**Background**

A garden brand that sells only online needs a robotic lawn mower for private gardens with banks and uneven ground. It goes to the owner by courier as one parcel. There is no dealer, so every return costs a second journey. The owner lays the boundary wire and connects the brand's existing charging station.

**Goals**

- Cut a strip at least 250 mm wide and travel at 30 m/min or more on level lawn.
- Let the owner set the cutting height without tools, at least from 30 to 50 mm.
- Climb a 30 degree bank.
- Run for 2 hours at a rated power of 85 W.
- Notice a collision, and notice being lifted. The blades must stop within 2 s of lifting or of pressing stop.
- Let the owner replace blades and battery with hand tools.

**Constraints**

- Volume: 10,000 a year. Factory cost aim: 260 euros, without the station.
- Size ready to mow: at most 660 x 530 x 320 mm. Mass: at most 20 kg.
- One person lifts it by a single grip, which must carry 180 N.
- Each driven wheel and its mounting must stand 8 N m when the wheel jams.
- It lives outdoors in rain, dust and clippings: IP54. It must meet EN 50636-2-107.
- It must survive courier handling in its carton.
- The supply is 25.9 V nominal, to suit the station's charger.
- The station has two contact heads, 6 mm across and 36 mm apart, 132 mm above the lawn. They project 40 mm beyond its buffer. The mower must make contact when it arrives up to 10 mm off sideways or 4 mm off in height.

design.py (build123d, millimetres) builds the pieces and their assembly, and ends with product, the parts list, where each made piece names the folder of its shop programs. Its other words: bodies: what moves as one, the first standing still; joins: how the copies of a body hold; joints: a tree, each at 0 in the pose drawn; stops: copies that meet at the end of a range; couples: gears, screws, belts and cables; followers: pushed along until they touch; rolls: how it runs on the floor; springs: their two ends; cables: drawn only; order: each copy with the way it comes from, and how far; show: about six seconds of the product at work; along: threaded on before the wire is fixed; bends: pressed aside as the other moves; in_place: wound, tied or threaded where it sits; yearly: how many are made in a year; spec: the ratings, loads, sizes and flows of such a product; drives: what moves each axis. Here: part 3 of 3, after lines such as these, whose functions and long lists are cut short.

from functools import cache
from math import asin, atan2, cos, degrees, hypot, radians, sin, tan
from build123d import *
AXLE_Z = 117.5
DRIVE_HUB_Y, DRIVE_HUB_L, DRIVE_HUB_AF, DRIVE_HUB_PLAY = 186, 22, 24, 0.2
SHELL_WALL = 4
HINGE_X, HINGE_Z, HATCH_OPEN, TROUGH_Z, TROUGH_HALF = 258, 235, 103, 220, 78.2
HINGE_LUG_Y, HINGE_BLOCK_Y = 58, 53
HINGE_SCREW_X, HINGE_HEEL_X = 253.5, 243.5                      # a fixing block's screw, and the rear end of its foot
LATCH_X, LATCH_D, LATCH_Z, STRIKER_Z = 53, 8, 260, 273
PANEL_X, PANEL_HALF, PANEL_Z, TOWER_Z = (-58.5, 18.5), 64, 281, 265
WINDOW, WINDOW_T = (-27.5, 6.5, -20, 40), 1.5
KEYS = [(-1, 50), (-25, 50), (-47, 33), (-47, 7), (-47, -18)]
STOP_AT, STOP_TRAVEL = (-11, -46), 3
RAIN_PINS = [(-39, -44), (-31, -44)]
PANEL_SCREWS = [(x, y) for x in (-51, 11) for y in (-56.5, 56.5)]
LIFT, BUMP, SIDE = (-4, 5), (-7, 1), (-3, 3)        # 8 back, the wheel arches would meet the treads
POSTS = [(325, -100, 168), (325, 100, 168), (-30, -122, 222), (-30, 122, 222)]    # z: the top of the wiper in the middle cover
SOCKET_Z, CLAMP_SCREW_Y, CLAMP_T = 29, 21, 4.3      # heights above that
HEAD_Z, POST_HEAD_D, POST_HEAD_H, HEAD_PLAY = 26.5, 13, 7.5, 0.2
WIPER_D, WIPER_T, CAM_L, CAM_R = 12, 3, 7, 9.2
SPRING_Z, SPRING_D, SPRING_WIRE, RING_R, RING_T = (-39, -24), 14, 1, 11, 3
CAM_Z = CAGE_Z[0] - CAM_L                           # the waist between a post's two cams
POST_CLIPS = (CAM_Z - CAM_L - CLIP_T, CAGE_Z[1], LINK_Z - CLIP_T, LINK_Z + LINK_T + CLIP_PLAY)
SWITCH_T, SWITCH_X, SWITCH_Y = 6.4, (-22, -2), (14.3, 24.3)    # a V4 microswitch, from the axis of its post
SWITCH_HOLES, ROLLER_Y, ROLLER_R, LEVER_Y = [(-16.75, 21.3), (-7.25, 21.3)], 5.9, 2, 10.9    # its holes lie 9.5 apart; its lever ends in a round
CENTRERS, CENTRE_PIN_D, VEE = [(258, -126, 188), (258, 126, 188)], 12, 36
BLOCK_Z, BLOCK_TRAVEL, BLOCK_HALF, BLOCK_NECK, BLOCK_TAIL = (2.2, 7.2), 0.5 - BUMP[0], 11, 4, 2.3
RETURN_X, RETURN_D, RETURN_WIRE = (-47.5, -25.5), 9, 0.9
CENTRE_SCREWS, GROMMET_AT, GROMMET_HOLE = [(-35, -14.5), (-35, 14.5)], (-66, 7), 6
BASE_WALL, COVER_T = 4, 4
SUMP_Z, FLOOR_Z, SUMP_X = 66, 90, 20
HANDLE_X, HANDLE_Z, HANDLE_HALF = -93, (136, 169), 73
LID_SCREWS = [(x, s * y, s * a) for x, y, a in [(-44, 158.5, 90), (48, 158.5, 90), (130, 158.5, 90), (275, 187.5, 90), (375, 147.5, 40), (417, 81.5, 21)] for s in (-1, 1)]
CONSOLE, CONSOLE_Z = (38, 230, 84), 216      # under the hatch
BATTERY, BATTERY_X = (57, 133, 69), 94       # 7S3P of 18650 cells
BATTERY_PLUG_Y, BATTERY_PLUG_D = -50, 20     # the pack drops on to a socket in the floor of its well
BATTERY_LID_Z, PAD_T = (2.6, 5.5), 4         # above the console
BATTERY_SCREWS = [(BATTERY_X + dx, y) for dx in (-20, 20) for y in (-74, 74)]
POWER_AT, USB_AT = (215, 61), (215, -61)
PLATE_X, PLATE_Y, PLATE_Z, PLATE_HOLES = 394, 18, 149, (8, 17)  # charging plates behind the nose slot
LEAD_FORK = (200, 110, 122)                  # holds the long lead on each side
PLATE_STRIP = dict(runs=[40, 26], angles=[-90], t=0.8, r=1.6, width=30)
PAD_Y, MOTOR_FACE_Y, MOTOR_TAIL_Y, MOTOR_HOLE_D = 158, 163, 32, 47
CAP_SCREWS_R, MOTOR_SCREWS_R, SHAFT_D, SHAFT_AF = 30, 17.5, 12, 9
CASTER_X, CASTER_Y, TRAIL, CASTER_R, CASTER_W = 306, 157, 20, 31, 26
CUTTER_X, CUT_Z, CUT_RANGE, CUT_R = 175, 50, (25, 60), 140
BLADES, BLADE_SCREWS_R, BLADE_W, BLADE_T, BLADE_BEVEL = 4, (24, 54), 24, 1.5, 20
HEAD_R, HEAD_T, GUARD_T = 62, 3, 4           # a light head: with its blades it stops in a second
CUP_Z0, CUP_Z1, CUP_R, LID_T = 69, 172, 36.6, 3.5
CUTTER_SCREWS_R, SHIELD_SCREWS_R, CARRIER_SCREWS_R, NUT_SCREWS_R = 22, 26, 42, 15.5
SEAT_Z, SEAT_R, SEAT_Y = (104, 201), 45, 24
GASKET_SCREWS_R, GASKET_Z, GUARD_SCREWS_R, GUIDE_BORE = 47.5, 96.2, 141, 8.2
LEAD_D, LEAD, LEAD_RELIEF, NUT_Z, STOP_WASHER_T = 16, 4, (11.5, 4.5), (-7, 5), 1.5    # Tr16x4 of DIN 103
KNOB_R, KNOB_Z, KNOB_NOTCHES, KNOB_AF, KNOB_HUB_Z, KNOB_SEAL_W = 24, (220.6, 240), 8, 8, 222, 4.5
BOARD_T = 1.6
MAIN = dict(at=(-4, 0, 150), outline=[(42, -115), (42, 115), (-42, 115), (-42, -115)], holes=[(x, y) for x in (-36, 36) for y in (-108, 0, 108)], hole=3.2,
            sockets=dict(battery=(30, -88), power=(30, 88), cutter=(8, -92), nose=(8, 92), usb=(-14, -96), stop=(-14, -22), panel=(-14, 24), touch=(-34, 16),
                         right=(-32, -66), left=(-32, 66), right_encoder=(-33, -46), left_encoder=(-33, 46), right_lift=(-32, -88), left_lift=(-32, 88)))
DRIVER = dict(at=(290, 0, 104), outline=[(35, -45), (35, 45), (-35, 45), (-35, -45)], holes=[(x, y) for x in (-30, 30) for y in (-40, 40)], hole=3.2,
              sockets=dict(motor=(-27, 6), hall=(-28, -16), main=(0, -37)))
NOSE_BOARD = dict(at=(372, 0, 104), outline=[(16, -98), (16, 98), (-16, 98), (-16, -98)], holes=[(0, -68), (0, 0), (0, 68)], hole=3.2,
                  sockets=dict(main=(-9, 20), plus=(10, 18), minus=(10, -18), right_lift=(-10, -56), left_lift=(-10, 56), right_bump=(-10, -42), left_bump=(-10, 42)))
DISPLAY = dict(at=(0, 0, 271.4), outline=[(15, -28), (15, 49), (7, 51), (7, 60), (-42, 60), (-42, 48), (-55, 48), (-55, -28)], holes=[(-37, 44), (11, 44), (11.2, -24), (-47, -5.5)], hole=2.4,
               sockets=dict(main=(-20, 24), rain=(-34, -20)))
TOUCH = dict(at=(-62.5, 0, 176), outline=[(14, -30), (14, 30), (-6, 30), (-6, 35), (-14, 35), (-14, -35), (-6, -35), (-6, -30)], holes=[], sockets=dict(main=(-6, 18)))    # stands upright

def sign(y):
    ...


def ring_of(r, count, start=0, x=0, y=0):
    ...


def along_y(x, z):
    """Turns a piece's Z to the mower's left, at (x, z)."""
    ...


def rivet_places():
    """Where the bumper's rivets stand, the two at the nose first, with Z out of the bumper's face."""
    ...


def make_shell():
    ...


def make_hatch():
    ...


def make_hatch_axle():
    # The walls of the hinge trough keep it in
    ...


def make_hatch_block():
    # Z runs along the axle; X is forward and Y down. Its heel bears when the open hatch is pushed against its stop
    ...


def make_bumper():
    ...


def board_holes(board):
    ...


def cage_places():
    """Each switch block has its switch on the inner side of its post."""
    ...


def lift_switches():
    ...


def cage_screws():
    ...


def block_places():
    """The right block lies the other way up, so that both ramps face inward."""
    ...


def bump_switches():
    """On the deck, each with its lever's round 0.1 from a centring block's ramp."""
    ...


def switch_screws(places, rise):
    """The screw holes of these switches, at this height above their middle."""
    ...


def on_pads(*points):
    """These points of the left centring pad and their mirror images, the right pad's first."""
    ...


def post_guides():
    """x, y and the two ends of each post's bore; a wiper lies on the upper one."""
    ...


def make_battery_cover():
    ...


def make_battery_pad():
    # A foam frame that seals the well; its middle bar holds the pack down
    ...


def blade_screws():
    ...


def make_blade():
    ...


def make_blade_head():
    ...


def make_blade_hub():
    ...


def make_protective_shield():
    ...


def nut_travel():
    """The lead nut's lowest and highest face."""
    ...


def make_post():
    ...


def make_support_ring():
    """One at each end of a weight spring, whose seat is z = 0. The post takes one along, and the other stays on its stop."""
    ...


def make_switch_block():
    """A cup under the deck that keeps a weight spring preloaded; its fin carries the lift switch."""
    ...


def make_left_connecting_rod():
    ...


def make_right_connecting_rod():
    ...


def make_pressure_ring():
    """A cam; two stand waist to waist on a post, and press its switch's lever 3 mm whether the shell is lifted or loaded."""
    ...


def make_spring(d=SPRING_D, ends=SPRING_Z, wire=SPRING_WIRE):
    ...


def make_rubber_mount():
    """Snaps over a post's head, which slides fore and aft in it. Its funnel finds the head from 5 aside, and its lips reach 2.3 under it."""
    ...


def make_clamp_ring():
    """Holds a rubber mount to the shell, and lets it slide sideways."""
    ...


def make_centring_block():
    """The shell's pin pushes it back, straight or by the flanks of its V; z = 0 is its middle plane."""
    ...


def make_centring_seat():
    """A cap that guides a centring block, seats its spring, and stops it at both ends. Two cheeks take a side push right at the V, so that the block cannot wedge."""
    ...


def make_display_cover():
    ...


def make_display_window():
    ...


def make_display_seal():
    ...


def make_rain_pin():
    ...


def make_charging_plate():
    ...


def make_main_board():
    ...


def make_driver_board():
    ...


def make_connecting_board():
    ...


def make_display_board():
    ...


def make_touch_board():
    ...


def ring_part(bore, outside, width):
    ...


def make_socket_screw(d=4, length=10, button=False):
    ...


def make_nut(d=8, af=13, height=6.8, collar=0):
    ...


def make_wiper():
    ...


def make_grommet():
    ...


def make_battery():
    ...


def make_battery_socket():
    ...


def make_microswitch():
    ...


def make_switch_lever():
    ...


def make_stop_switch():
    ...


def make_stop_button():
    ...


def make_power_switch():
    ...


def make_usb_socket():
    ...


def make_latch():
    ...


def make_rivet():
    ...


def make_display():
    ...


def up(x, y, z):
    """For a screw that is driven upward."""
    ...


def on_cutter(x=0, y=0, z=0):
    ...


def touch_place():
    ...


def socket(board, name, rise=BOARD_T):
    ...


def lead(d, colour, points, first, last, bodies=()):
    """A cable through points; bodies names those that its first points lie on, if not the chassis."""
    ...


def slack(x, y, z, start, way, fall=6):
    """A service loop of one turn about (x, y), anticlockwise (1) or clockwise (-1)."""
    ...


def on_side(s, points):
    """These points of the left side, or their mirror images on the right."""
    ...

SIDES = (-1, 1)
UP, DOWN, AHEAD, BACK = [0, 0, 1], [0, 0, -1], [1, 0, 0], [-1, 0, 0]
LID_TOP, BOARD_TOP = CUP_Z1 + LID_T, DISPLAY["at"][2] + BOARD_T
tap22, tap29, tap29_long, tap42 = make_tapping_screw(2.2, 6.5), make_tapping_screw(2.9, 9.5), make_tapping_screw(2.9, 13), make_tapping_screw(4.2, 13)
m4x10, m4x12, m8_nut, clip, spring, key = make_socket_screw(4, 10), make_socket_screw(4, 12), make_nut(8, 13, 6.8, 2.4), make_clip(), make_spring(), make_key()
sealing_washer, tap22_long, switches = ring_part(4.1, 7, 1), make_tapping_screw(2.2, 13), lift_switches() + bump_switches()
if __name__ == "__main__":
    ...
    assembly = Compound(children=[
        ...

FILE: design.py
        on_cutter(z=FLOOR_Z) * make_protective_shield(),  # Protective shield-1
        *[up(CUTTER_X + x, y, FLOOR_Z - GUARD_T) * tap42 for x, y in ring_of(GUARD_SCREWS_R, 4, 45)],  # Guard screw
        on_cutter(z=CUT_Z + BLADE_T + HEAD_T) * make_blade_hub(),  # Blade hub-1
        on_cutter(z=CUT_Z + BLADE_T) * make_blade_head(),  # Blade head-1
        up(CUTTER_X, 0, CUT_Z + BLADE_T) * m8_nut,  # Head nut-1
        *[on_cutter(z=CUT_Z) * Rot(0, 0, k * 360 / BLADES) * piece for piece in [make_blade()] for k in range(BLADES)],  # Blade
        *[up(CUTTER_X + x, y, CUT_Z) * piece for piece in [make_socket_screw(5, 12, True)] for x, y in blade_screws()],  # Blade screw
        *[on_cutter(x, y, CUT_Z + BLADE_T + HEAD_T) * piece for piece in [make_nut(5, 8, 4.7, 1.5)] for x, y in blade_screws()],  # Blade nut
        # boards and supply
        Pos(*MAIN["at"]) * make_main_board(),  # Main board-1
        Pos(*DRIVER["at"]) * make_driver_board(),  # Driver board-1
        Pos(*NOSE_BOARD["at"]) * make_connecting_board(),  # Connecting board-1
        touch_place() * make_touch_board(),  # Touch board-1
        *[Pos(x, y, z + BOARD_T) * tap29 for board in (MAIN, DRIVER, NOSE_BOARD) for x, y, z in board_holes(board)],  # Board screw
        Pos(0, 0, CONSOLE_Z - BATTERY[2]) * make_battery(),  # Battery-1
        Pos(BATTERY_X, BATTERY_PLUG_Y, CONSOLE_Z - BATTERY[2]) * make_battery_socket(),  # Battery socket-1
        Pos(0, 0, CONSOLE_Z - (PAD_T - BATTERY_LID_Z[0]) / 2) * make_battery_pad(),  # Battery pad-1
        Pos(0, 0, CONSOLE_Z) * make_battery_cover(),  # Battery cover-1
        *[Pos(x, y, CONSOLE_Z + BATTERY_LID_Z[1]) * tap29_long for x, y in BATTERY_SCREWS],  # Battery screw
        Location((*POWER_AT, CONSOLE_Z), (0, 0, 90)) * make_power_switch(),  # Power switch-1
        Pos(*USB_AT, CONSOLE_Z) * make_usb_socket(),  # USB socket-1
        *[Pos(PLATE_X, s * PLATE_Y, PLATE_Z) * piece for piece in [make_charging_plate()] for s in SIDES],  # Charging plate
        *[Pos(PLATE_X + PLATE_HOLES[0], s * PLATE_Y, PLATE_Z + PLATE_STRIP["t"]) * m4x12 for s in SIDES],  # Plate screw
        *[up(PLATE_X + PLATE_HOLES[0], s * PLATE_Y, PLATE_Z - COVER_T) * sealing_washer for s in SIDES],  # Plate washer
        *[up(PLATE_X + PLATE_HOLES[0], s * PLATE_Y, PLATE_Z - COVER_T - 1) * piece for piece in [make_nut(4, 7, 3.2, 1.8)] for s in SIDES],  # Plate nut
        # control panel
        Location() * make_display_cover(),  # Display cover-1
        Pos(0, 0, PANEL_Z - WINDOW_T) * make_display_window(),  # Display window-1
        Pos(0, 0, TOWER_Z - 0.15) * make_display_seal(),  # Display seal-1
        Pos(*DISPLAY["at"]) * make_display_board(),  # Display board-1
        Pos(0, 0, BOARD_TOP) * make_display(),  # Display-1
        *[up(*p) * tap22 for p in board_holes(DISPLAY)],  # Display screw
        *[up(x, y, TOWER_Z - COVER_T) * tap29_long for x, y in PANEL_SCREWS],  # Panel screw
        Pos(*KEYS[0], BOARD_TOP) * key,  # Auto key-1
        Pos(*KEYS[1], BOARD_TOP) * key,  # Home key-1
        Pos(*KEYS[2], BOARD_TOP) * key,  # Up key-1
        Pos(*KEYS[3], BOARD_TOP) * key,  # Enter key-1
        Pos(*KEYS[4], BOARD_TOP) * key,  # Down key-1
        *[Pos(x, y, PANEL_Z) * piece for piece in [make_rain_pin()] for x, y in RAIN_PINS],  # Rain pin
        Pos(*STOP_AT, PANEL_Z) * make_stop_switch(),  # Stop switch-1
        Pos(*STOP_AT, PANEL_Z) * make_stop_button(),  # Stop button-1
        up(*STOP_AT, PANEL_Z - 2.5) * make_nut(16, 19, 3),  # Stop switch nut-1
        # posts and centring blocks
        *[Pos(*p) * piece for piece in [make_post()] for p in POSTS],  # Post
        *[Pos(x, y, z) * piece for piece in [make_wiper()] for x, y, _, z in post_guides()],  # Post wiper
        *[place * piece for piece in [make_support_ring()] for place in [up(x, y, z + SPRING_Z[1]) for x, y, z in POSTS] + [Pos(x, y, z + SPRING_Z[0]) for x, y, z in POSTS]],  # Support ring
        *[place * piece for piece in [make_switch_block()] for place in cage_places()],  # Switch block

        *[up(x, y, z - 3) * tap29 for x, y, z in cage_screws()],  # Switch block screw
        Location() * make_right_connecting_rod(),  # Right connecting rod-1
        Location() * make_left_connecting_rod(),  # Left connecting rod-1
        *[Pos(x, y, z + SPRING_Z[0]) * spring for x, y, z in POSTS[:2]],  # Front weight spring
        *[Pos(x, y, z + SPRING_Z[0]) * spring for x, y, z in POSTS[2:]],  # Rear weight spring
        *[place * piece for piece in [make_pressure_ring()] for place in [up(x, y, z + CAM_Z + CAM_L) for x, y, z in POSTS] + [Pos(x, y, z + CAM_Z - CAM_L) for x, y, z in POSTS]],  # Pressure ring
        *[Pos(x, y, z + height) * clip for height in POST_CLIPS[2:] for x, y, z in POSTS],  # Upper clip
        *[Pos(x, y, z + POST_CLIPS[1]) * clip for x, y, z in POSTS],  # Middle clip
        *[Pos(x, y, z + POST_CLIPS[0]) * clip for x, y, z in POSTS],  # Lower clip
        *[place * piece for piece in [make_centring_block()] for place in block_places()],  # Centring block
        *[Location((x + RETURN_X[0], y, z + sum(BLOCK_Z) / 2), (0, 90, 0)) * piece for piece in [make_spring(RETURN_D, RETURN_X, RETURN_WIRE)] for x, y, z in CENTRERS],  # Return spring
        *[Pos(*p) * piece for piece in [make_centring_seat()] for p in CENTRERS],  # Centring seat
        *[Pos(x, y, z + 3) * tap29 for x, y, z in on_pads(*CENTRE_SCREWS)],  # Centring screw
        *[Pos(*p) * piece for piece in [make_grommet()] for p in on_pads(GROMMET_AT)],  # Grommet
        *[place * piece for piece in [make_microswitch()] for place in switches],  # Microswitch
        *[place * piece for piece in [make_switch_lever()] for place in switches],  # Switch lever
        *[place * tap22_long for place in [switch * up(x, y, -SWITCH_T / 2) for switch in lift_switches() for x, y in SWITCH_HOLES] + [Pos(*p) for p in switch_screws(bump_switches(), SWITCH_T / 2)]],  # Switch screw
        # shell
        Location() * make_shell(),  # Shell-1
        *[Pos(*p) * piece for piece in [make_rubber_mount()] for p in POSTS],  # Rubber mount
        *[Pos(*p) * piece for piece in [make_clamp_ring()] for p in POSTS],  # Clamp ring
        *[up(x, y + s * CLAMP_SCREW_Y, z + SOCKET_Z + 0.2 - CLAMP_T) * tap29_long for x, y, z in POSTS for s in SIDES],  # Clamp screw
        Location() * make_bumper(),  # Bumper-1
        *[place * piece for piece in [make_rivet()] for place in rivet_places()],  # Bumper rivet
        Location() * make_hatch(),  # Hatch-1
        along_y(HINGE_X, HINGE_Z) * make_hatch_axle(),  # Hatch axle-1
        *[Pos(0, s * HINGE_BLOCK_Y) * along_y(HINGE_X, HINGE_Z) * piece for piece in [make_hatch_block()] for s in SIDES],  # Hatch block
        *[up(HINGE_SCREW_X, s * HINGE_BLOCK_Y, TROUGH_Z - SHELL_WALL) * tap29_long for s in SIDES],  # Hatch screw
        Pos(LATCH_X, 0, LATCH_Z) * make_latch(),  # Hatch latch-1
        Pos(LATCH_X, 0, STRIKER_Z) * ring_part(3, 8, 1.5),  # Latch striker-1
    ])


def copies(name, *numbers):
    return [f"{name}-{k}" for k in numbers]


def first(name, count):
    return copies(name, *range(1, count + 1))


def each(k, *names):
    return [f"{name}-{k}" for name in names]


def made(name, material, finish, **more):
    return {name: {"folder": name.lower().replace(" ", "_"), "material": material, "finish": finish, **more}}


def bought(what, finish, *names, **more):
    return {name: {"bought": what, "finish": finish, **more} for name in names}


def put(names, way=None, travel=40):
    return {"put": [names] if isinstance(names, str) else names, **({"from": list(way), "travel": travel} if way else {})}


def tapped(points, z0, z1):
    return [{"male": False, "d": 4, "pitch": 0.7, "from": [x, y, z0], "to": [x, y, z1]} for x, y in points]


def lead_thread(male, z0, z1):
    return {"male": male, "d": LEAD_D, "pitch": LEAD, "from": [0, 0, z0], "to": [0, 0, z1]}


def hinge(name, on, moves, at, axis, **more):
    return {"name": name, "type": "hinge", "on": on, "moves": moves, "at": list(at), "axis": axis, **more}


def slide(name, on, moves, at, axis, ends, **more):
    return {"name": name, "type": "slide", "on": on, "moves": moves, "at": list(at), "axis": axis, "range": list(ends), **more}


def centring_steps(k):
    return [{"group": f"plunger {k}", "steps": [put(f"Centring block-{k}"), put(f"Return spring-{k}", BACK, 33), put(f"Centring seat-{k}", UP, 15)]}, put(f"@plunger {k}", UP, 15)]


def cage_steps(k):
    way = 1 if k % 2 else -1
    return [{"group": f"cage {k}", "steps": [put(f"Switch block-{k}"), put(each(k, "Microswitch", "Switch lever"), [0, way, 0], 12), put(copies("Switch screw", 2 * k - 1, 2 * k), [-way, 0, 0], 15)]},
            put(f"@cage {k}", DOWN, 40)]


def bump_lead(place, grommet, plug):
    """From a bump switch, in a loop down through its grommet, and on to the connecting board."""
    start, (x, y, z), s = (place * Pos(SWITCH_X[0], sum(SWITCH_Y) / 2, 0)).position, grommet, sign(grommet[1])
    loop = [start, start + Vector(-13, s * 5, 6), (x - 16, y - s * 3, z + 21), (x - 2, y, z + 15), (x, y, z + 5), (x, y, z - 2), (x, y, z - 9)]
    way = [(x + 8, abs(y) - 6, z - 26), *slack(248, 128, 156, 270, 1), (290, 72, 150), (325, 50, 148), (354, 42, 136)]
    return lead(2, "white", [*loop, *on_side(s, way), socket(NOSE_BOARD, plug)], BACK, DOWN)


def lift_lead(place, s, way, board, plug):
    return lead(2, "white", [(place * Pos(sum(SWITCH_X) / 2, SWITCH_Y[1], 0)).position, *on_side(s, way), socket(board, plug)], [0, -s, 0], DOWN)


def drive_steps(k, side):
    out, inward = [0, side, 0], [0, -side, 0]
    four = range(4 * k - 3, 4 * k + 1)
    return [{"group": f"drive {k}", "steps": [put(f"Motor end cap-{k}"), put(f"Oil seal-{k}", out, 15), put(f"End cap O-ring-{k}", inward, 15), put(each(k, "Gearmotor", "Gearmotor shaft"), inward, 80), put(copies("Gearmotor washer", *four), out, 15), put(copies("Gearmotor screw", *four), out, 25)]},
            put(f"@drive {k}", out, 140), put(copies("End cap screw", *four), out, 25)]


def wheel_steps(k, side):
    out = [0, side, 0]
    return [put(f"Drive hub-{k}", out, 45), {"group": f"wheel {k}", "steps": [put(f"Wheel-{k}"), put(f"Tread-{k}", out, 55)]}, put(f"@wheel {k}", out, 70),
            put(f"Wheel washer-{k}", out, 25), put(f"Wheel nut-{k}", out, 25), put(f"Wheel cover-{k}", out, 25)]


def caster_steps(k, side):
    out = [0, side, 0]
    return [put(each(2 * k - 1, "Bearing inner ring", "Bearing outer ring"), DOWN, 20), put(f"Bearing spacer-{k}", UP, 60), put(each(2 * k, "Bearing inner ring", "Bearing outer ring"), UP, 60),
            {"group": f"roller {k}", "steps": [put(f"Caster wheel-{k}"), put(f"Caster tyre-{k}", out, 30), put(f"Caster sleeve-{k}", out, 35)]},
            {"group": f"caster {k}", "steps": [put(f"Caster fork-{k}"), put(f"Caster stem-{k}", UP, 10), put(f"@roller {k}", DOWN, 50), put(f"Caster washer-{k}", out, 10), put(f"Caster bolt-{k}", out, 50), put(f"Caster nut-{k}", [0, -side, 0], 15)]},
            put(f"@caster {k}", DOWN, 50), put(f"Caster clip-{k}", BACK, 14)]


HANDS = list(enumerate(zip(SIDES, ("right", "left")), 1))
BLACK, GREY, STAINLESS = "#26282b plastic", "#3f4144 plastic", "stainless steel"
GEARMOTOR = "geared DC motor 42 mm, 24 V 40 W, 100:1, 47 rpm, 5.5 N m, 8 N m at 3 A, with Hall encoder, 12 mm shaft on two ball races"
CUTTER_MOTOR = "brushless motor 63 mm, 24 V 70 W, 3000 rpm, 0.22 N m, 0.6 ohm, with Hall sensors and two sealed bearings"
STOP_SWITCH = "emergency stop switch 16 mm, twist release, 1 NC, 30 V 3 A, IP65"
KEY_COLOURS = {"Auto key": "#b8323c", "Home key": "#6a4fb0", "Up key": "#3f9fd8", "Enter key": "#a9b83c", "Down key": "#d0408a"}
FOOT = CONSOLE_Z - BATTERY[2]

product = {
    "name": "Robotic lawn mower",
    "yearly": 10000,
    "pieces": {
        **made("Base", "PP-GF30", "#333538 plastic"), **made("Middle cover", "PP-GF30", "#333538 plastic"), **made("Seal strip", "silicone", "white rubber"),
        **made("Shell", "ASA", "#4cc255 plastic"), **made("Bumper", "rubber EPDM", "#36383b rubber"), **made("Hatch", "PC", "#303236 plastic"),
        **made("Hatch axle", "stainless steel 304", STAINLESS), **made("Hatch block", "PA6", BLACK),
        **made("Motor end cap", "PA6-GF30", BLACK), **made("Drive hub", "sintered steel", "blackened steel"), **made("Wheel", "PA6-GF30", "#333538 plastic"),
        **made("Tread", "TPE", "#3c4046 rubber"), **made("Wheel cover", "ASA", GREY),
        **made("Caster fork", "steel DC01", "zinc steel"), **made("Caster stem", "cold-heading steel C10C", "zinc steel"), **made("Caster wheel", "PA6", "#66686a plastic"),
        **made("Caster tyre", "TPU", "#232427 rubber"), **made("Caster sleeve", "stainless steel 304", STAINLESS), **made("Bearing spacer", "stainless steel 304", STAINLESS),
        **made("Rubber ring", "rubber EPDM", "black rubber"), **made("Ring gasket", "galvanised steel DX51D", "zinc steel"), **made("Motor base", "PA6-GF30", BLACK),
        **made("Carrier lid", "PA6-GF30", BLACK), **made("Motor seat", "PA6-GF30", BLACK), **made("Height knob", "ABS", BLACK),
        **made("Lead screw", "stainless steel 304", STAINLESS, threads=[lead_thread(True, nut_travel()[0], nut_travel()[1] - LEAD_RELIEF[1]), *[tapped([(0, 0)], z, z + deep)[0] for z, deep in ((nut_travel()[0], 10), (KNOB_Z[1] - 6, -10))]]),
        **made("Spring lock", "stainless spring steel 301", STAINLESS, flexible=True), **made("Blade shield", "galvanised steel DX51D", "zinc steel"), **made("Protective shield", "PP-GF30", BLACK),
        **made("Blade hub", "sintered steel", "blackened steel"), **made("Blade head", "mild steel S235", "zinc steel"), **made("Blade", "stainless steel 420", STAINLESS),
        **made("Main board", "FR4", "green"), **made("Driver board", "FR4", "green"), **made("Connecting board", "FR4", "green"), **made("Touch board", "FR4", "green"), **made("Display board", "FR4", "green"),
        **made("Battery cover", "ABS", BLACK), **made("Battery pad", "foam", "black foam"), **made("Charging plate", "phosphor bronze", "nickel"),
        **made("Display cover", "PC", BLACK), **made("Display window", "PC", "clear"), **made("Display seal", "silicone", "black rubber"), **made("Rain pin", "stainless steel 304", STAINLESS),
        **{name: {"folder": "key", "material": "silicone", "finish": colour + " rubber"} for name, colour in KEY_COLOURS.items()},
        **made("Post", "stainless steel 304", STAINLESS), **made("Support ring", "PA6", BLACK), **made("Pressure ring", "acetal (POM)", "white plastic"), **made("Switch block", "PA6-GF30", BLACK),
        **made("Front weight spring", "stainless steel 304", STAINLESS), **made("Rear weight spring", "stainless steel 304", STAINLESS), **made("Return spring", "stainless steel 304", STAINLESS),
        **made("Centring block", "acetal (POM)", "white plastic"), **made("Centring seat", "PA6-GF30", BLACK),
        **made("Right connecting rod", "mild steel S235", "zinc steel"), **made("Left connecting rod", "mild steel S235", "zinc steel"), **made("Rubber mount", "TPU", "black rubber"), **made("Clamp ring", "PA6-GF30", BLACK),
        **bought(GEARMOTOR, "zinc steel", "Gearmotor", material="steel", grams=1240, threads=tapped(ring_of(MOTOR_SCREWS_R, 4), MOTOR_FACE_Y, MOTOR_FACE_Y - 9)),
        **bought(GEARMOTOR, "steel", "Gearmotor shaft", material="steel", grams=60, threads=[{"male": True, "d": 8, "pitch": 1.25, "from": [0, 0, DRIVE_HUB_Y + DRIVE_HUB_L - 1], "to": [0, 0, DRIVE_HUB_Y + DRIVE_HUB_L + 13.8]}]),
        **bought(CUTTER_MOTOR, "black paint", "Cutter motor", material="aluminium", grams=860, threads=tapped(ring_of(CUTTER_SCREWS_R, 4, 45) + ring_of(SHIELD_SCREWS_R, 4), CUP_Z0 + 3, CUP_Z0 + 12)),
        **bought(CUTTER_MOTOR, "steel", "Cutter shaft", material="steel", grams=55, threads=[{"male": True, "d": 8, "pitch": 1.25, "from": [0, 0, CUT_Z + BLADE_T + 0.6], "to": [0, 0, CUT_Z + BLADE_T - 11]}]),
        **bought("trapezoidal flange nut Tr16x4", "brass", "Lead nut", material="brass", grams=60, threads=[lead_thread(False, *NUT_Z)]), **bought("wide washer 4.3x20x1.5", STAINLESS, "Stop washer", material="stainless steel", grams=3.5),
        **bought("lithium-ion battery pack 7S3P 18650, 25.9 V 6.6 Ah, with protection board, thermistor, plug and pull strap", "blue plastic", "Battery", material="plastic", grams=1200),
        **bought("sealed snap-in battery socket 20 mm, 3 poles, keyed, 30 V 15 A", BLACK, "Battery socket", material="plastic", grams=7),
        **bought("rotary shaft seal 12x22x7 NBR", "black rubber", "Oil seal", material="rubber NBR", grams=4),
        **bought(STOP_SWITCH, "#e0a81e plastic", "Stop switch", material="plastic", grams=14, threads=[{"male": True, "d": 16, "pitch": 1, "from": [0, 0, 0], "to": [0, 0, -12]}]),
        **bought(STOP_SWITCH, "#c8202a plastic", "Stop button", material="plastic", grams=4),
        **bought("panel nut M16x1", BLACK, "Stop switch nut", material="plastic", grams=1, threads=[{"male": False, "d": 16, "pitch": 1, "from": [0, 0, 0], "to": [0, 0, 3]}]),
        **bought("sealed snap-in rocker switch 19x13, 30 V 10 A", BLACK, "Power switch", material="plastic", grams=5), **bought("sealed snap-in USB-A panel socket 16 mm, 5 V 0.5 A", BLACK, "USB socket", material="plastic", grams=8),
        **bought("sealed microswitch V4 with simulated roller lever, 30 V 0.1 A", BLACK, "Microswitch", material="plastic", grams=3),
        **bought("sealed microswitch V4 with simulated roller lever, 30 V 0.1 A", STAINLESS, "Switch lever", material="stainless steel", grams=0.2, flexible=True),
        **bought("graphic LCD module 128x64, I2C, 3.3 V 20 mA, with backlight", "#7d868c plastic", "Display", material="glass", grams=18),
        **bought("snap-in magnetic push latch 8 mm", BLACK, "Hatch latch", material="plastic", grams=3), **bought("steel striker disc 8x1.5 for a magnetic latch", "zinc steel", "Latch striker", material="steel", grams=0.5),
        **bought("nylon push rivet 5 mm", BLACK, "Bumper rivet", material="plastic", grams=0.4), **bought("wide washer 8.4x34x2", "zinc steel", "Wheel washer", material="steel", grams=13),
        **bought("sealed ball bearing 608-2RS, 8x22x7", "steel", "Bearing inner ring", "Bearing outer ring", material="steel"), **bought("ISO2338 8x100", STAINLESS, "Guide rod"),
        **bought("ORING 47x2", "black rubber", "End cap O-ring"), **bought("V-ring seal V-10A NBR", "black rubber", "Knob seal", material="rubber NBR", grams=0.4), **bought("ORING 58x1.5", "black rubber", "Motor O-ring"),
        **bought("bonded sealing washer M4, 4.1x7x1", STAINLESS, "Gearmotor washer", "Plate washer", material="stainless steel", grams=0.2), **bought("bonded sealing washer 4.3x9x1", STAINLESS, "Tail washer", material="stainless steel", grams=0.3),
        **bought("springless lip seal 8x12x3 NBR", "black rubber", "Post wiper", material="rubber NBR", grams=0.4), **bought("cable grommet 2x6x4 EPDM", "black rubber", "Grommet", material="rubber EPDM", grams=0.3),
        **bought("DIN6799 7", STAINLESS, "Caster clip", "Upper clip", "Middle clip", "Lower clip"), **bought("DIN6799 8", STAINLESS, "Lead screw clip"),
        **bought("TAPPING 4.2x16", STAINLESS, "Cover screw"), **bought("TAPPING 4.2x38", STAINLESS, "Tail screw"), **bought("TAPPING 4.2x13", STAINLESS, "Seat screw", "Guard screw"), **bought("TAPPING 3.5x13", STAINLESS, "End cap screw"),
        **bought("TAPPING 2.9x13", STAINLESS, "Carrier screw", "Lead nut screw", "Battery screw", "Panel screw", "Clamp screw", "Hatch screw"),
        **bought("TAPPING 2.9x9.5", STAINLESS, "Board screw", "Gasket screw", "Centring screw", "Switch block screw"),
        **bought("TAPPING 2.2x13", STAINLESS, "Switch screw"), **bought("TAPPING 2.2x6.5", STAINLESS, "Display screw", "Lock screw"),
        # Steel nuts have nylon locks; M4 screws in tapped holes go in with threadlocker; wheel nuts take 3 N m
        **bought("ISO4762 M4x10", STAINLESS, "Cutter motor screw", "Knob screw"), **bought("ISO4762 M4x12", STAINLESS, "Gearmotor screw", "Plate screw"), **bought("ISO10511 M4", STAINLESS, "Plate nut"),
        **bought("ISO7380 M4x10", STAINLESS, "Stop washer screw"), **bought("ISO7380 M4x12", STAINLESS, "Shield screw"),
        **bought("ISO7380 M5x12", STAINLESS, "Blade screw"), **bought("ISO7040 M5", STAINLESS, "Blade nut"), **bought("ISO7040 M8", "zinc steel", "Wheel nut", "Head nut"),
        **bought("ISO4017 M6x45", "zinc steel", "Caster bolt"), **bought("ISO7040 M6", "zinc steel", "Caster nut"), **bought("ISO7089 M6", "zinc steel", "Caster washer"),
    },
    "bodies": {
        "chassis": ["Base-1"],
        **{f"{hand} wheel": each(k, "Gearmotor shaft", "Drive hub", "Wheel", "Tread", "Wheel washer", "Wheel nut", "Wheel cover") for k, (_, hand) in HANDS},
        **{f"{hand} fork": each(k, "Caster fork", "Caster stem", "Bearing spacer", "Caster clip", "Caster sleeve", "Caster washer", "Caster bolt", "Caster nut") + copies("Bearing inner ring", 2 * k - 1, 2 * k) for k, (_, hand) in HANDS},
        **{f"{hand} caster": each(k, "Caster wheel", "Caster tyre") for k, (_, hand) in HANDS},
        "knob": each(1, "Height knob", "Knob screw", "Lead screw", "Lead screw clip", "Stop washer", "Stop washer screw", "Knob seal"),
        "carrier": each(1, "Motor base", "Motor O-ring", "Cutter motor", "Carrier lid", "Lead nut", "Blade shield") + [c for name in ("Cutter motor screw", "Carrier screw", "Lead nut screw", "Shield screw") for c in first(name, 4)],
        "cutter": each(1, "Cutter shaft", "Blade hub", "Blade head", "Head nut") + first("Blade", BLADES) + first("Blade screw", 2 * BLADES) + first("Blade nut", 2 * BLADES),
        "posts": [c for name in ("Post", "Middle clip", "Lower clip") for c in first(name, 4)] + first("Upper clip", 8) + first("Pressure ring", 8) + each(1, "Right connecting rod", "Left connecting rod"),
        "upper rings": first("Support ring", 4),
        "lower rings": copies("Support ring", 5, 6, 7, 8),
        **{f"{hand} centring block": [f"Centring block-{k}"] for k, (_, hand) in HANDS},
        "mounts": first("Rubber mount", 4),
        "shell": each(1, "Shell", "Bumper", "Hatch latch", "Hatch axle") + first("Clamp ring", 4) + first("Clamp screw", 8) + first("Bumper rivet", 6) + first("Hatch block", 2) + first("Hatch screw", 2),
        "hatch": each(1, "Hatch", "Latch striker"),
        "stop button": ["Stop button-1"],
    },
    "joins": [
        *[join for k in (1, 2) for join in ([f"Tread-{k}", f"Wheel-{k}", "overmould"], [f"Wheel cover-{k}", f"Wheel-{k}", "snap"], [f"Oil seal-{k}", f"Motor end cap-{k}", "press"],
                                            [f"Caster tyre-{k}", f"Caster wheel-{k}", "overmould"], [f"Caster stem-{k}", f"Caster fork-{k}", "weld"], [f"Rain pin-{k}", "Display cover-1", "glue"],
                                            [f"Grommet-{k}", "Middle cover-1", "snap"])],
        *[[c, "Shell-1", "snap"] for c in first("Bumper rivet", 6)],
        *[[c, "Base-1", "press"] for c in first("Bearing outer ring", 4)],
        *[[c, "Middle cover-1", "press"] for c in first("Post wiper", 4)],
        ["Bumper-1", "Shell-1", "snap"], ["Hatch latch-1", "Shell-1", "snap"], ["Latch striker-1", "Hatch-1", "glue"],
        ["Power switch-1", "Middle cover-1", "snap"], ["USB socket-1", "Middle cover-1", "snap"], ["Battery socket-1", "Middle cover-1", "snap"], ["Knob seal-1", "Lead screw-1", "press"],
        # The window's adhesive runs all round its ledge. The display is soldered by its pins, which are not drawn
        ["Display window-1", "Display cover-1", "glue"], ["Display-1", "Display board-1", "solder"],
    ],
    "joints": [
        *[hinge(f"{hand} wheel", "chassis", f"{hand} wheel", (0, s * MOTOR_FACE_Y, AXLE_Z), [0, 1, 0]) for _, (s, hand) in HANDS],
        *[hinge(f"{hand} swivel", "chassis", f"{hand} fork", (CASTER_X, s * CASTER_Y, FLOOR_Z), UP) for _, (s, hand) in HANDS],
        *[hinge(f"{hand} caster", f"{hand} fork", f"{hand} caster", (CASTER_X + TRAIL, s * CASTER_Y, CASTER_R), [0, 1, 0]) for _, (s, hand) in HANDS],
        hinge("height knob", "chassis", "knob", (CUTTER_X, 0, SEAT_Z[1]), UP, range=[(CUT_Z - z) * 360 / LEAD for z in CUT_RANGE[::-1]], holds_by=["Spring lock-1", "Height knob-1"]),
        slide("cutting height", "chassis", "carrier", (CUTTER_X, 0, CUP_Z1), UP, [z - CUT_Z for z in CUT_RANGE]),
        hinge("cutter", "carrier", "cutter", (CUTTER_X, 0, CUP_Z0), UP),
        # Each post slides by itself, so the shell can also tip and turn a little
        slide("shell lift", "chassis", "posts", POSTS[0], UP, LIFT, holds_by=["Middle clip-1", "Support ring-1"]),
        slide("upper rings", "chassis", "upper rings", POSTS[0], UP, (LIFT[0], 0)),
        slide("lower rings", "chassis", "lower rings", POSTS[0], UP, (0, LIFT[1])),
        slide("shell bump", "posts", "mounts", (*POSTS[0][:2], POSTS[0][2] + HEAD_Z), AHEAD, BUMP),
        slide("shell side", "mounts", "shell", (*POSTS[0][:2], POSTS[0][2] + HEAD_Z), [0, 1, 0], SIDE),
        *[slide(f"{hand} centring", "chassis", f"{hand} centring block", CENTRERS[k - 1], AHEAD, (-BLOCK_TRAVEL, 0)) for k, (_, hand) in HANDS],
        # To open, the hatch is pressed 2 mm down on its push latch by bending between its side walls
        hinge("hatch", "shell", "hatch", (HINGE_X, 0, HINGE_Z), [0, 1, 0], range=[0, HATCH_OPEN]),
        slide("stop", "chassis", "stop button", (*STOP_AT, PANEL_Z), UP, (-STOP_TRAVEL, 0), holds_by=["Stop button-1", "Stop switch-1"]),
    ],
    "drives": [
        *[{"joint": f"{hand} wheel", "by": each(k, "Gearmotor", "Gearmotor shaft"), "rated": 5.5, "peak": 8, "speed": 284} for k, (_, hand) in HANDS],
        {"joint": "cutter", "by": ["Cutter motor-1", "Cutter shaft-1"], "rated": 0.22, "peak": 0.5, "speed": 18000},
    ],
    "couples": [{"follows": "cutting height", "drive": "height knob", "ratio": -LEAD / 360, "between": ["Lead nut-1", "Lead screw-1"]}],
    "followers": [{"joint": f"{hand} centring", "between": [f"Centring block-{k}", "Shell-1"], "toward": 1} for k, (_, hand) in HANDS]
                 + [{"joint": "upper rings", "between": ["Support ring-1", "Middle clip-1"], "toward": 1}, {"joint": "lower rings", "between": ["Support ring-5", "Pressure ring-1"], "toward": -1}],
    "stops": [{"joint": "hatch", "at": 0, "between": ["Latch striker-1", "Hatch latch-1"]}, {"joint": "hatch", "at": HATCH_OPEN, "between": ["Hatch-1", "Shell-1"]}],
    "bends": [["Spring lock-1", "Height knob-1"], *[[f"Switch lever-{k}", f"Pressure ring-{k + lower}"] for k in (1, 2, 3, 4) for lower in (0, 4)], *[[f"Switch lever-{4 + k}", f"Centring block-{k}"] for k in (1, 2)]],
    # Each weight spring is preloaded between two stops and centres its post both ways: 44 N in all against the shell's 23 N.
    # The return springs hold the shell with 24 N, twice its pull on 30 degrees; the blocks and the mounts' faces are greased.
    "springs": [*[{"copy": copy, "from": ["lower rings", [x, y, z + SPRING_Z[0]]], "to": ["upper rings", [x, y, z + SPRING_Z[1]]]} for copy, (x, y, z) in zip(first("Front weight spring", 2) + first("Rear weight spring", 2), POSTS)],
                *[{"copy": f"Return spring-{k}", **{end: [body, [x + dx, y, z + sum(BLOCK_Z) / 2]] for end, body, dx in zip(("from", "to"), ("chassis", f"{hand} centring block"), RETURN_X)}}
                  for (k, (_, hand)), (x, y, z) in zip(HANDS, CENTRERS)]],
    "rolls": {"along": AHEAD, "wheels": [[f"{hand} {kind}", f"{tyre}-{k}"] for k, (_, hand) in HANDS for kind, tyre in (("wheel", "Tread"), ("caster", "Caster tyre"))]},
    # Rails: battery 25.9 V (29.4 V full), through its socket, a 10 A fuse and the power switch to the main board.
    #   Motor rail 25.9 V, 7.6 A on the steepest slope, behind a soft-start transistor and a relay in series. The controller reads it, and so finds either one stuck.
    #   Control rail 25.9 V, 0.4 A, ahead of them; it also feeds the driver board's 12 V and 5 V.
    #   Logic 5 V, 1 A from a step-down converter, and 3.3 V, 0.3 A from a regulator, both on the main board.
    #   Charge 29.4 V, 2 A from the nose plates, through the connecting board's 3 A fuse, a shunt, a transistor and a blocking diode to the battery.
    #     The controller reads the plates' voltage, the current and the pack's thermistor; the transistor is open unless it shuts it.
    #     A diode ahead of the shunt feeds the control rail from the plates, so that the controller also wakes with a pack that has shut itself off.
    # Stop button, two cores: it opens the coils of all three relays, and clears a latch that the controller reads. That turns off the transistor and all bridges.
    #   Twisted out, it starts nothing: only a key sets the latch again.
    # Each wheel motor (2.1 A, limited to 3 A): its own H-bridge on the main board, two cores; its encoder: four cores to the controller.
    #   Stopped or switched off, its relay shorts it.
    # Cutter motor (3.4 A; three shunts limit it to 7.7 A): three half bridges on the driver board, six cores from the main board; a phase lead and a Hall lead, each with a loop.
    #   It brakes at that limit, 0.5 N m: 0.0015 kg m2 stop within a second. The 74 J go to the battery or, once the relay has dropped, to a 2.2 ohm resistor.
    #   Should the driver's controller fail, the bridge's diodes and that resistor still brake it.
    # Microswitches, normally closed, each left and right in series: front posts and centring blocks to the connecting board, rear posts to the main board.
    # Wire coils: connecting board, then the nose lead. Keys, display, rain pins, compass and tilt: display board, then the panel lead.
    # Handle touch: touch board, three cores. USB host socket: four cores, 5 V through a 0.5 A fuse.
    # Every lead from the middle cover has a service loop, and is plugged in while the cover is held above the base.
    # Plugs and ring terminals at the leads' ends, and the battery's pull strap, are not drawn
    "cables": [
        lead(5, "red", [(BATTERY_X, BATTERY_PLUG_Y, FOOT - 10), (BATTERY_X + 2, -32, 119), (100, 8, 120), (79, 30, 121), (57, 8, 121), (55, -52, 122), (62, -82, 136), (66, -92, 160), (47, -90, 179), socket(MAIN, "battery")], DOWN, DOWN),
        lead(4, "red", [(*POWER_AT, CONSOLE_Z - 17), (218, 74, 178), (190, 98, 168), *slack(140, 118, 166, 270, -1), (90, 96, 168), (48, 90, 181), socket(MAIN, "power")], DOWN, DOWN),
        lead(3, "grey", [(*USB_AT, CONSOLE_Z - 16), (218, -74, 178), (190, -98, 168), *slack(140, -118, 166, 90, 1), (80, -102, 184), (10, -104, 194), (-15, -98, 178), socket(MAIN, "usb")], DOWN, DOWN),
        *[lead(d, "black", [(x, s * MOTOR_TAIL_Y, z), (x - 14, s * 16, z), (-44, s * y, 128), (-53, s * (y + 14), 151), (-46, s * (y + 22), 167), socket(MAIN, hand + plug)], [0, -s, 0], DOWN)
          for _, (s, hand) in HANDS for d, x, z, y, plug in ((3.5, -6, 110, 34, ""), (3, -6, 124, 20, "_encoder"))],
        lead(5, "black", [socket(MAIN, "cutter"), (30, -118, 180), (90, -122, 140), (LEAD_FORK[0], -LEAD_FORK[1], LEAD_FORK[2]), (262, -78, 128), (284, -50, 134), socket(DRIVER, "main")], UP, DOWN),
        lead(4, "black", [(CUTTER_X + 21, 0, CUP_Z0 + 58), (CUTTER_X + 26, 0, 152), (CUTTER_X + 42, 0, 161), (240, 6, 156), (259, 10, 136), socket(DRIVER, "motor")], UP, DOWN, ["carrier"] * 3),
        lead(2.5, "grey", [(CUTTER_X + 21, -4, CUP_Z0 + 58), (CUTTER_X + 26, -4, 152), (CUTTER_X + 42, -4, 161), (240, -8, 156), (258, -14, 136), socket(DRIVER, "hall")], UP, DOWN, ["carrier"] * 3),
        lead(5, "grey", [socket(MAIN, "nose"), (30, 118, 180), (90, 122, 140), LEAD_FORK, (290, 66, 128), (345, 30, 136), socket(NOSE_BOARD, "main")], UP, DOWN),
        *[lead(2.5, colour, [*on_side(s, [(PLATE_X + PLATE_HOLES[0], PLATE_Y, PLATE_Z - 11.3), (402, 29, 126), (397, 72, 126), (381, 86, 128), (369, 70, 128), (379, 32, 126)]), socket(NOSE_BOARD, pole)], DOWN, DOWN)
          for s, colour, pole in ((1, "red", "plus"), (-1, "black", "minus"))],
        *[lift_lead(place, s, [(320, 60, 139), (296, 34, 148), (298, 10, 150), (322, 8, 152), (342, 42, 151), (358, 57, 128)], NOSE_BOARD, hand + "_lift") for place, (_, (s, hand)) in zip(lift_switches()[:2], HANDS)],
        *[lift_lead(place, s, [(-22, 78, 187), (-8, 54, 194), (-20, 34, 196), (-38, 46, 192), (-38, 78, 178)], MAIN, hand + "_lift") for place, (_, (s, hand)) in zip(lift_switches()[2:], HANDS)],
        *[bump_lead(place, grommet, hand + "_bump") for place, grommet, (_, (_, hand)) in zip(bump_switches(), on_pads(GROMMET_AT), HANDS)],
        lead(4, "grey", [socket(DISPLAY, "main", 0), *slack(-20, 4, 246, 90, 1, 10)[1:], (-38, 24, 216), (-22, 22, 186), socket(MAIN, "panel")], DOWN, DOWN),
        *[lead(1.6, "yellow", [Vector(*STOP_AT, PANEL_Z - 34) + (0, d), *slack(-20, -22, 227 + d, 0, 1, 10), (-6, d - 10, 204), (-17, d - 19, 182), Vector(socket(MAIN, "stop")) + (0, d)], DOWN, DOWN) for d in (-1.25, 1.25)],
        *[lead(1.2, "white", [(x, y, PANEL_Z - 9), (x, -32, 255), socket(DISPLAY, "rain", 0)], DOWN, UP) for x, y in RAIN_PINS],
        lead(2, "white", [(touch_place() * Pos(*TOUCH["sockets"]["main"], BOARD_T)).position, (-44, 17, 175), socket(MAIN, "touch")], AHEAD, DOWN),
    ],
    "order": [
        put("Base-1"),
        *[step for k, (s, _) in HANDS for step in drive_steps(k, s) + caster_steps(k, s)],
        put("Touch board-1", UP, 45),
        put("Rubber ring-1", UP, 100), put("Ring gasket-1", UP, 100), put(first("Gasket screw", 4), UP), put(first("Guide rod", 2), UP, 80),
        {"group": "lid", "steps": [put("Carrier lid-1"), put("Lead nut-1", UP, 15), put(first("Lead nut screw", 4), UP, 20), put("Lead screw-1", UP, 45), put("Stop washer-1", DOWN, 10), put("Stop washer screw-1", DOWN, 15)]},
        {"group": "carrier", "steps": [put("Motor base-1"), put("Motor O-ring-1", UP, 105), put(["Cutter motor-1", "Cutter shaft-1"], UP, 140), put(first("Cutter motor screw", 4), DOWN, 20), put("@lid", UP, 45), put(first("Carrier screw", 4), UP, 20)]},
        put("@carrier", UP, 170), put("Motor seat-1", UP, 140), put(first("Seat screw", 4), UP, 110), put("Lead screw clip-1", BACK, 20),
        put(each(1, "Main board", "Driver board", "Connecting board"), UP, 70), put(first("Board screw", 13), UP, 60),
        {"group": "display", "steps": [put("Display board-1"), put("Display-1", UP, 10)]},
        {"group": "panel", "steps": [put("Display cover-1"), put(["Display window-1", *first("Rain pin", 2)], UP, 15), put(each(1, *KEY_COLOURS), DOWN, 20), put("@display", DOWN, 20), put(first("Display screw", 4), DOWN, 20),
                                     put(["Stop switch-1", "Stop button-1"], UP, 40), put("Stop switch nut-1", DOWN, 40)]},
        {"group": "cover", "steps": [put("Middle cover-1"), put(first("Post wiper", 4), UP, 20), put(first("Grommet", 2), UP, 10), *centring_steps(1), *centring_steps(2), put(first("Centring screw", 4), UP, 15),
                                     *[put(each(k, "Microswitch", "Switch lever"), UP, 10) for k in (5, 6)], put(copies("Switch screw", 9, 10, 11, 12), UP, 20),
                                     put(each(1, "Right connecting rod", "Left connecting rod"), UP, 20), put(first("Post", 4), UP, 90), put(first("Upper clip", 8), BACK, 14), put(first("Middle clip", 4), BACK, 14),
                                     put(first("Support ring", 4), DOWN, 40), put(first("Front weight spring", 2) + first("Rear weight spring", 2), DOWN, 40), put(copies("Support ring", 5, 6, 7, 8), DOWN, 25),
                                     put(first("Pressure ring", 4), DOWN, 25), put(copies("Pressure ring", 5, 6, 7, 8), DOWN, 15), put(first("Lower clip", 4), BACK, 14),
                                     *[step for k in (1, 2, 3, 4) for step in cage_steps(k)], put(first("Switch block screw", 8), DOWN, 20), put("Battery socket-1", UP, 85),
                                     put(["Power switch-1", "USB socket-1", *first("Charging plate", 2)], UP, 35), put(first("Plate screw", 2), UP, 15), put(first("Plate washer", 2), DOWN, 15), put(first("Plate nut", 2), DOWN, 15),
                                     put("Display seal-1", UP, 10), put("@panel", UP, 40), put(first("Panel screw", 4), DOWN, 80), put("Spring lock-1", UP, 10), put("Lock screw-1", UP, 10)]},
        put("Seal strip-1", UP, 20), put("@cover", UP, 120), put(first("Cover screw", len(LID_SCREWS)), UP, 40), put(first("Tail washer", 4), UP, 10), put(first("Tail screw", 4), UP, 45),
        put("Knob seal-1", UP, 25), put("Height knob-1", UP, 25), put("Knob screw-1", UP, 20),
        *[step for k, (s, _) in HANDS for step in wheel_steps(k, s)],
        put("Protective shield-1", DOWN, 60), put(first("Guard screw", 4), DOWN), put("Blade shield-1", DOWN), put(first("Shield screw", 4), DOWN, 30), put("Blade hub-1", DOWN, 30),
        {"group": "head", "steps": [put("Blade head-1"), put(first("Blade", BLADES), DOWN, 10), put(first("Blade screw", 2 * BLADES), DOWN, 15), put(first("Blade nut", 2 * BLADES), UP, 12)]},
        put("@head", DOWN, 25), put("Head nut-1", DOWN, 15),
        put("Battery-1", UP, 80), put("Battery pad-1", UP, 10), put("Battery cover-1", UP, 10), put(first("Battery screw", 4), UP, 20),
        {"group": "hatch", "steps": [put("Hatch-1"), put("Latch striker-1", DOWN, 10), put(first("Hatch block", 2), DOWN, 20), put("Hatch axle-1", [0, 1, 0], 165)]},
        {"group": "shell", "steps": [put("Shell-1"), {"put": ["Bumper-1"], "in_place": "opened"}, *[put(f"Bumper rivet-{k}", place.z_axis.direction, 15) for k, place in enumerate(rivet_places(), 1)],
                                     put(first("Rubber mount", 4), DOWN, 20), put(first("Clamp ring", 4), DOWN, 20), put(first("Clamp screw", 8), DOWN, 20),
                                     put("Hatch latch-1", UP, 30), put("@hatch", UP, 30), put(first("Hatch screw", 2), DOWN, 20)]},
        put("@shell", UP, 230),
    ],
    "show": [
        {"move": {"hatch": HATCH_OPEN}, "seconds": 0.9},
        {"move": {"height knob": 1350}, "seconds": 1.1},
        {"move": {"hatch": 0}, "seconds": 0.7},
        {"move": {"roll": -120, "cutter": 1080}, "seconds": 0.8},
        {"move": {"right swivel": 180, "left swivel": -180, "cutter": 1800}, "seconds": 0.6},
        {"move": {"roll": 400, "cutter": 4680}, "seconds": 1.8, "steady": True},
        {"move": {"shell bump": BUMP[0], "cutter": 5040}, "seconds": 0.3},
        {"move": {"shell bump": 0, "roll": 320, "cutter": 5760}, "seconds": 0.5},
    ],
    "spec": {"size": [605, 465, 280], "grams": 18000, "volts": 25.9, "watts": 85, "ip": 54, "run_hours": 2,
             "loads": [{"joint": f"{hand} wheel", "newton_metres": 8} for _, (_, hand) in HANDS] + [{"on": "Base-1", "newtons": 180, "way": UP, "at": [-105, 0, HANDLE_Z[0]]}]},
}
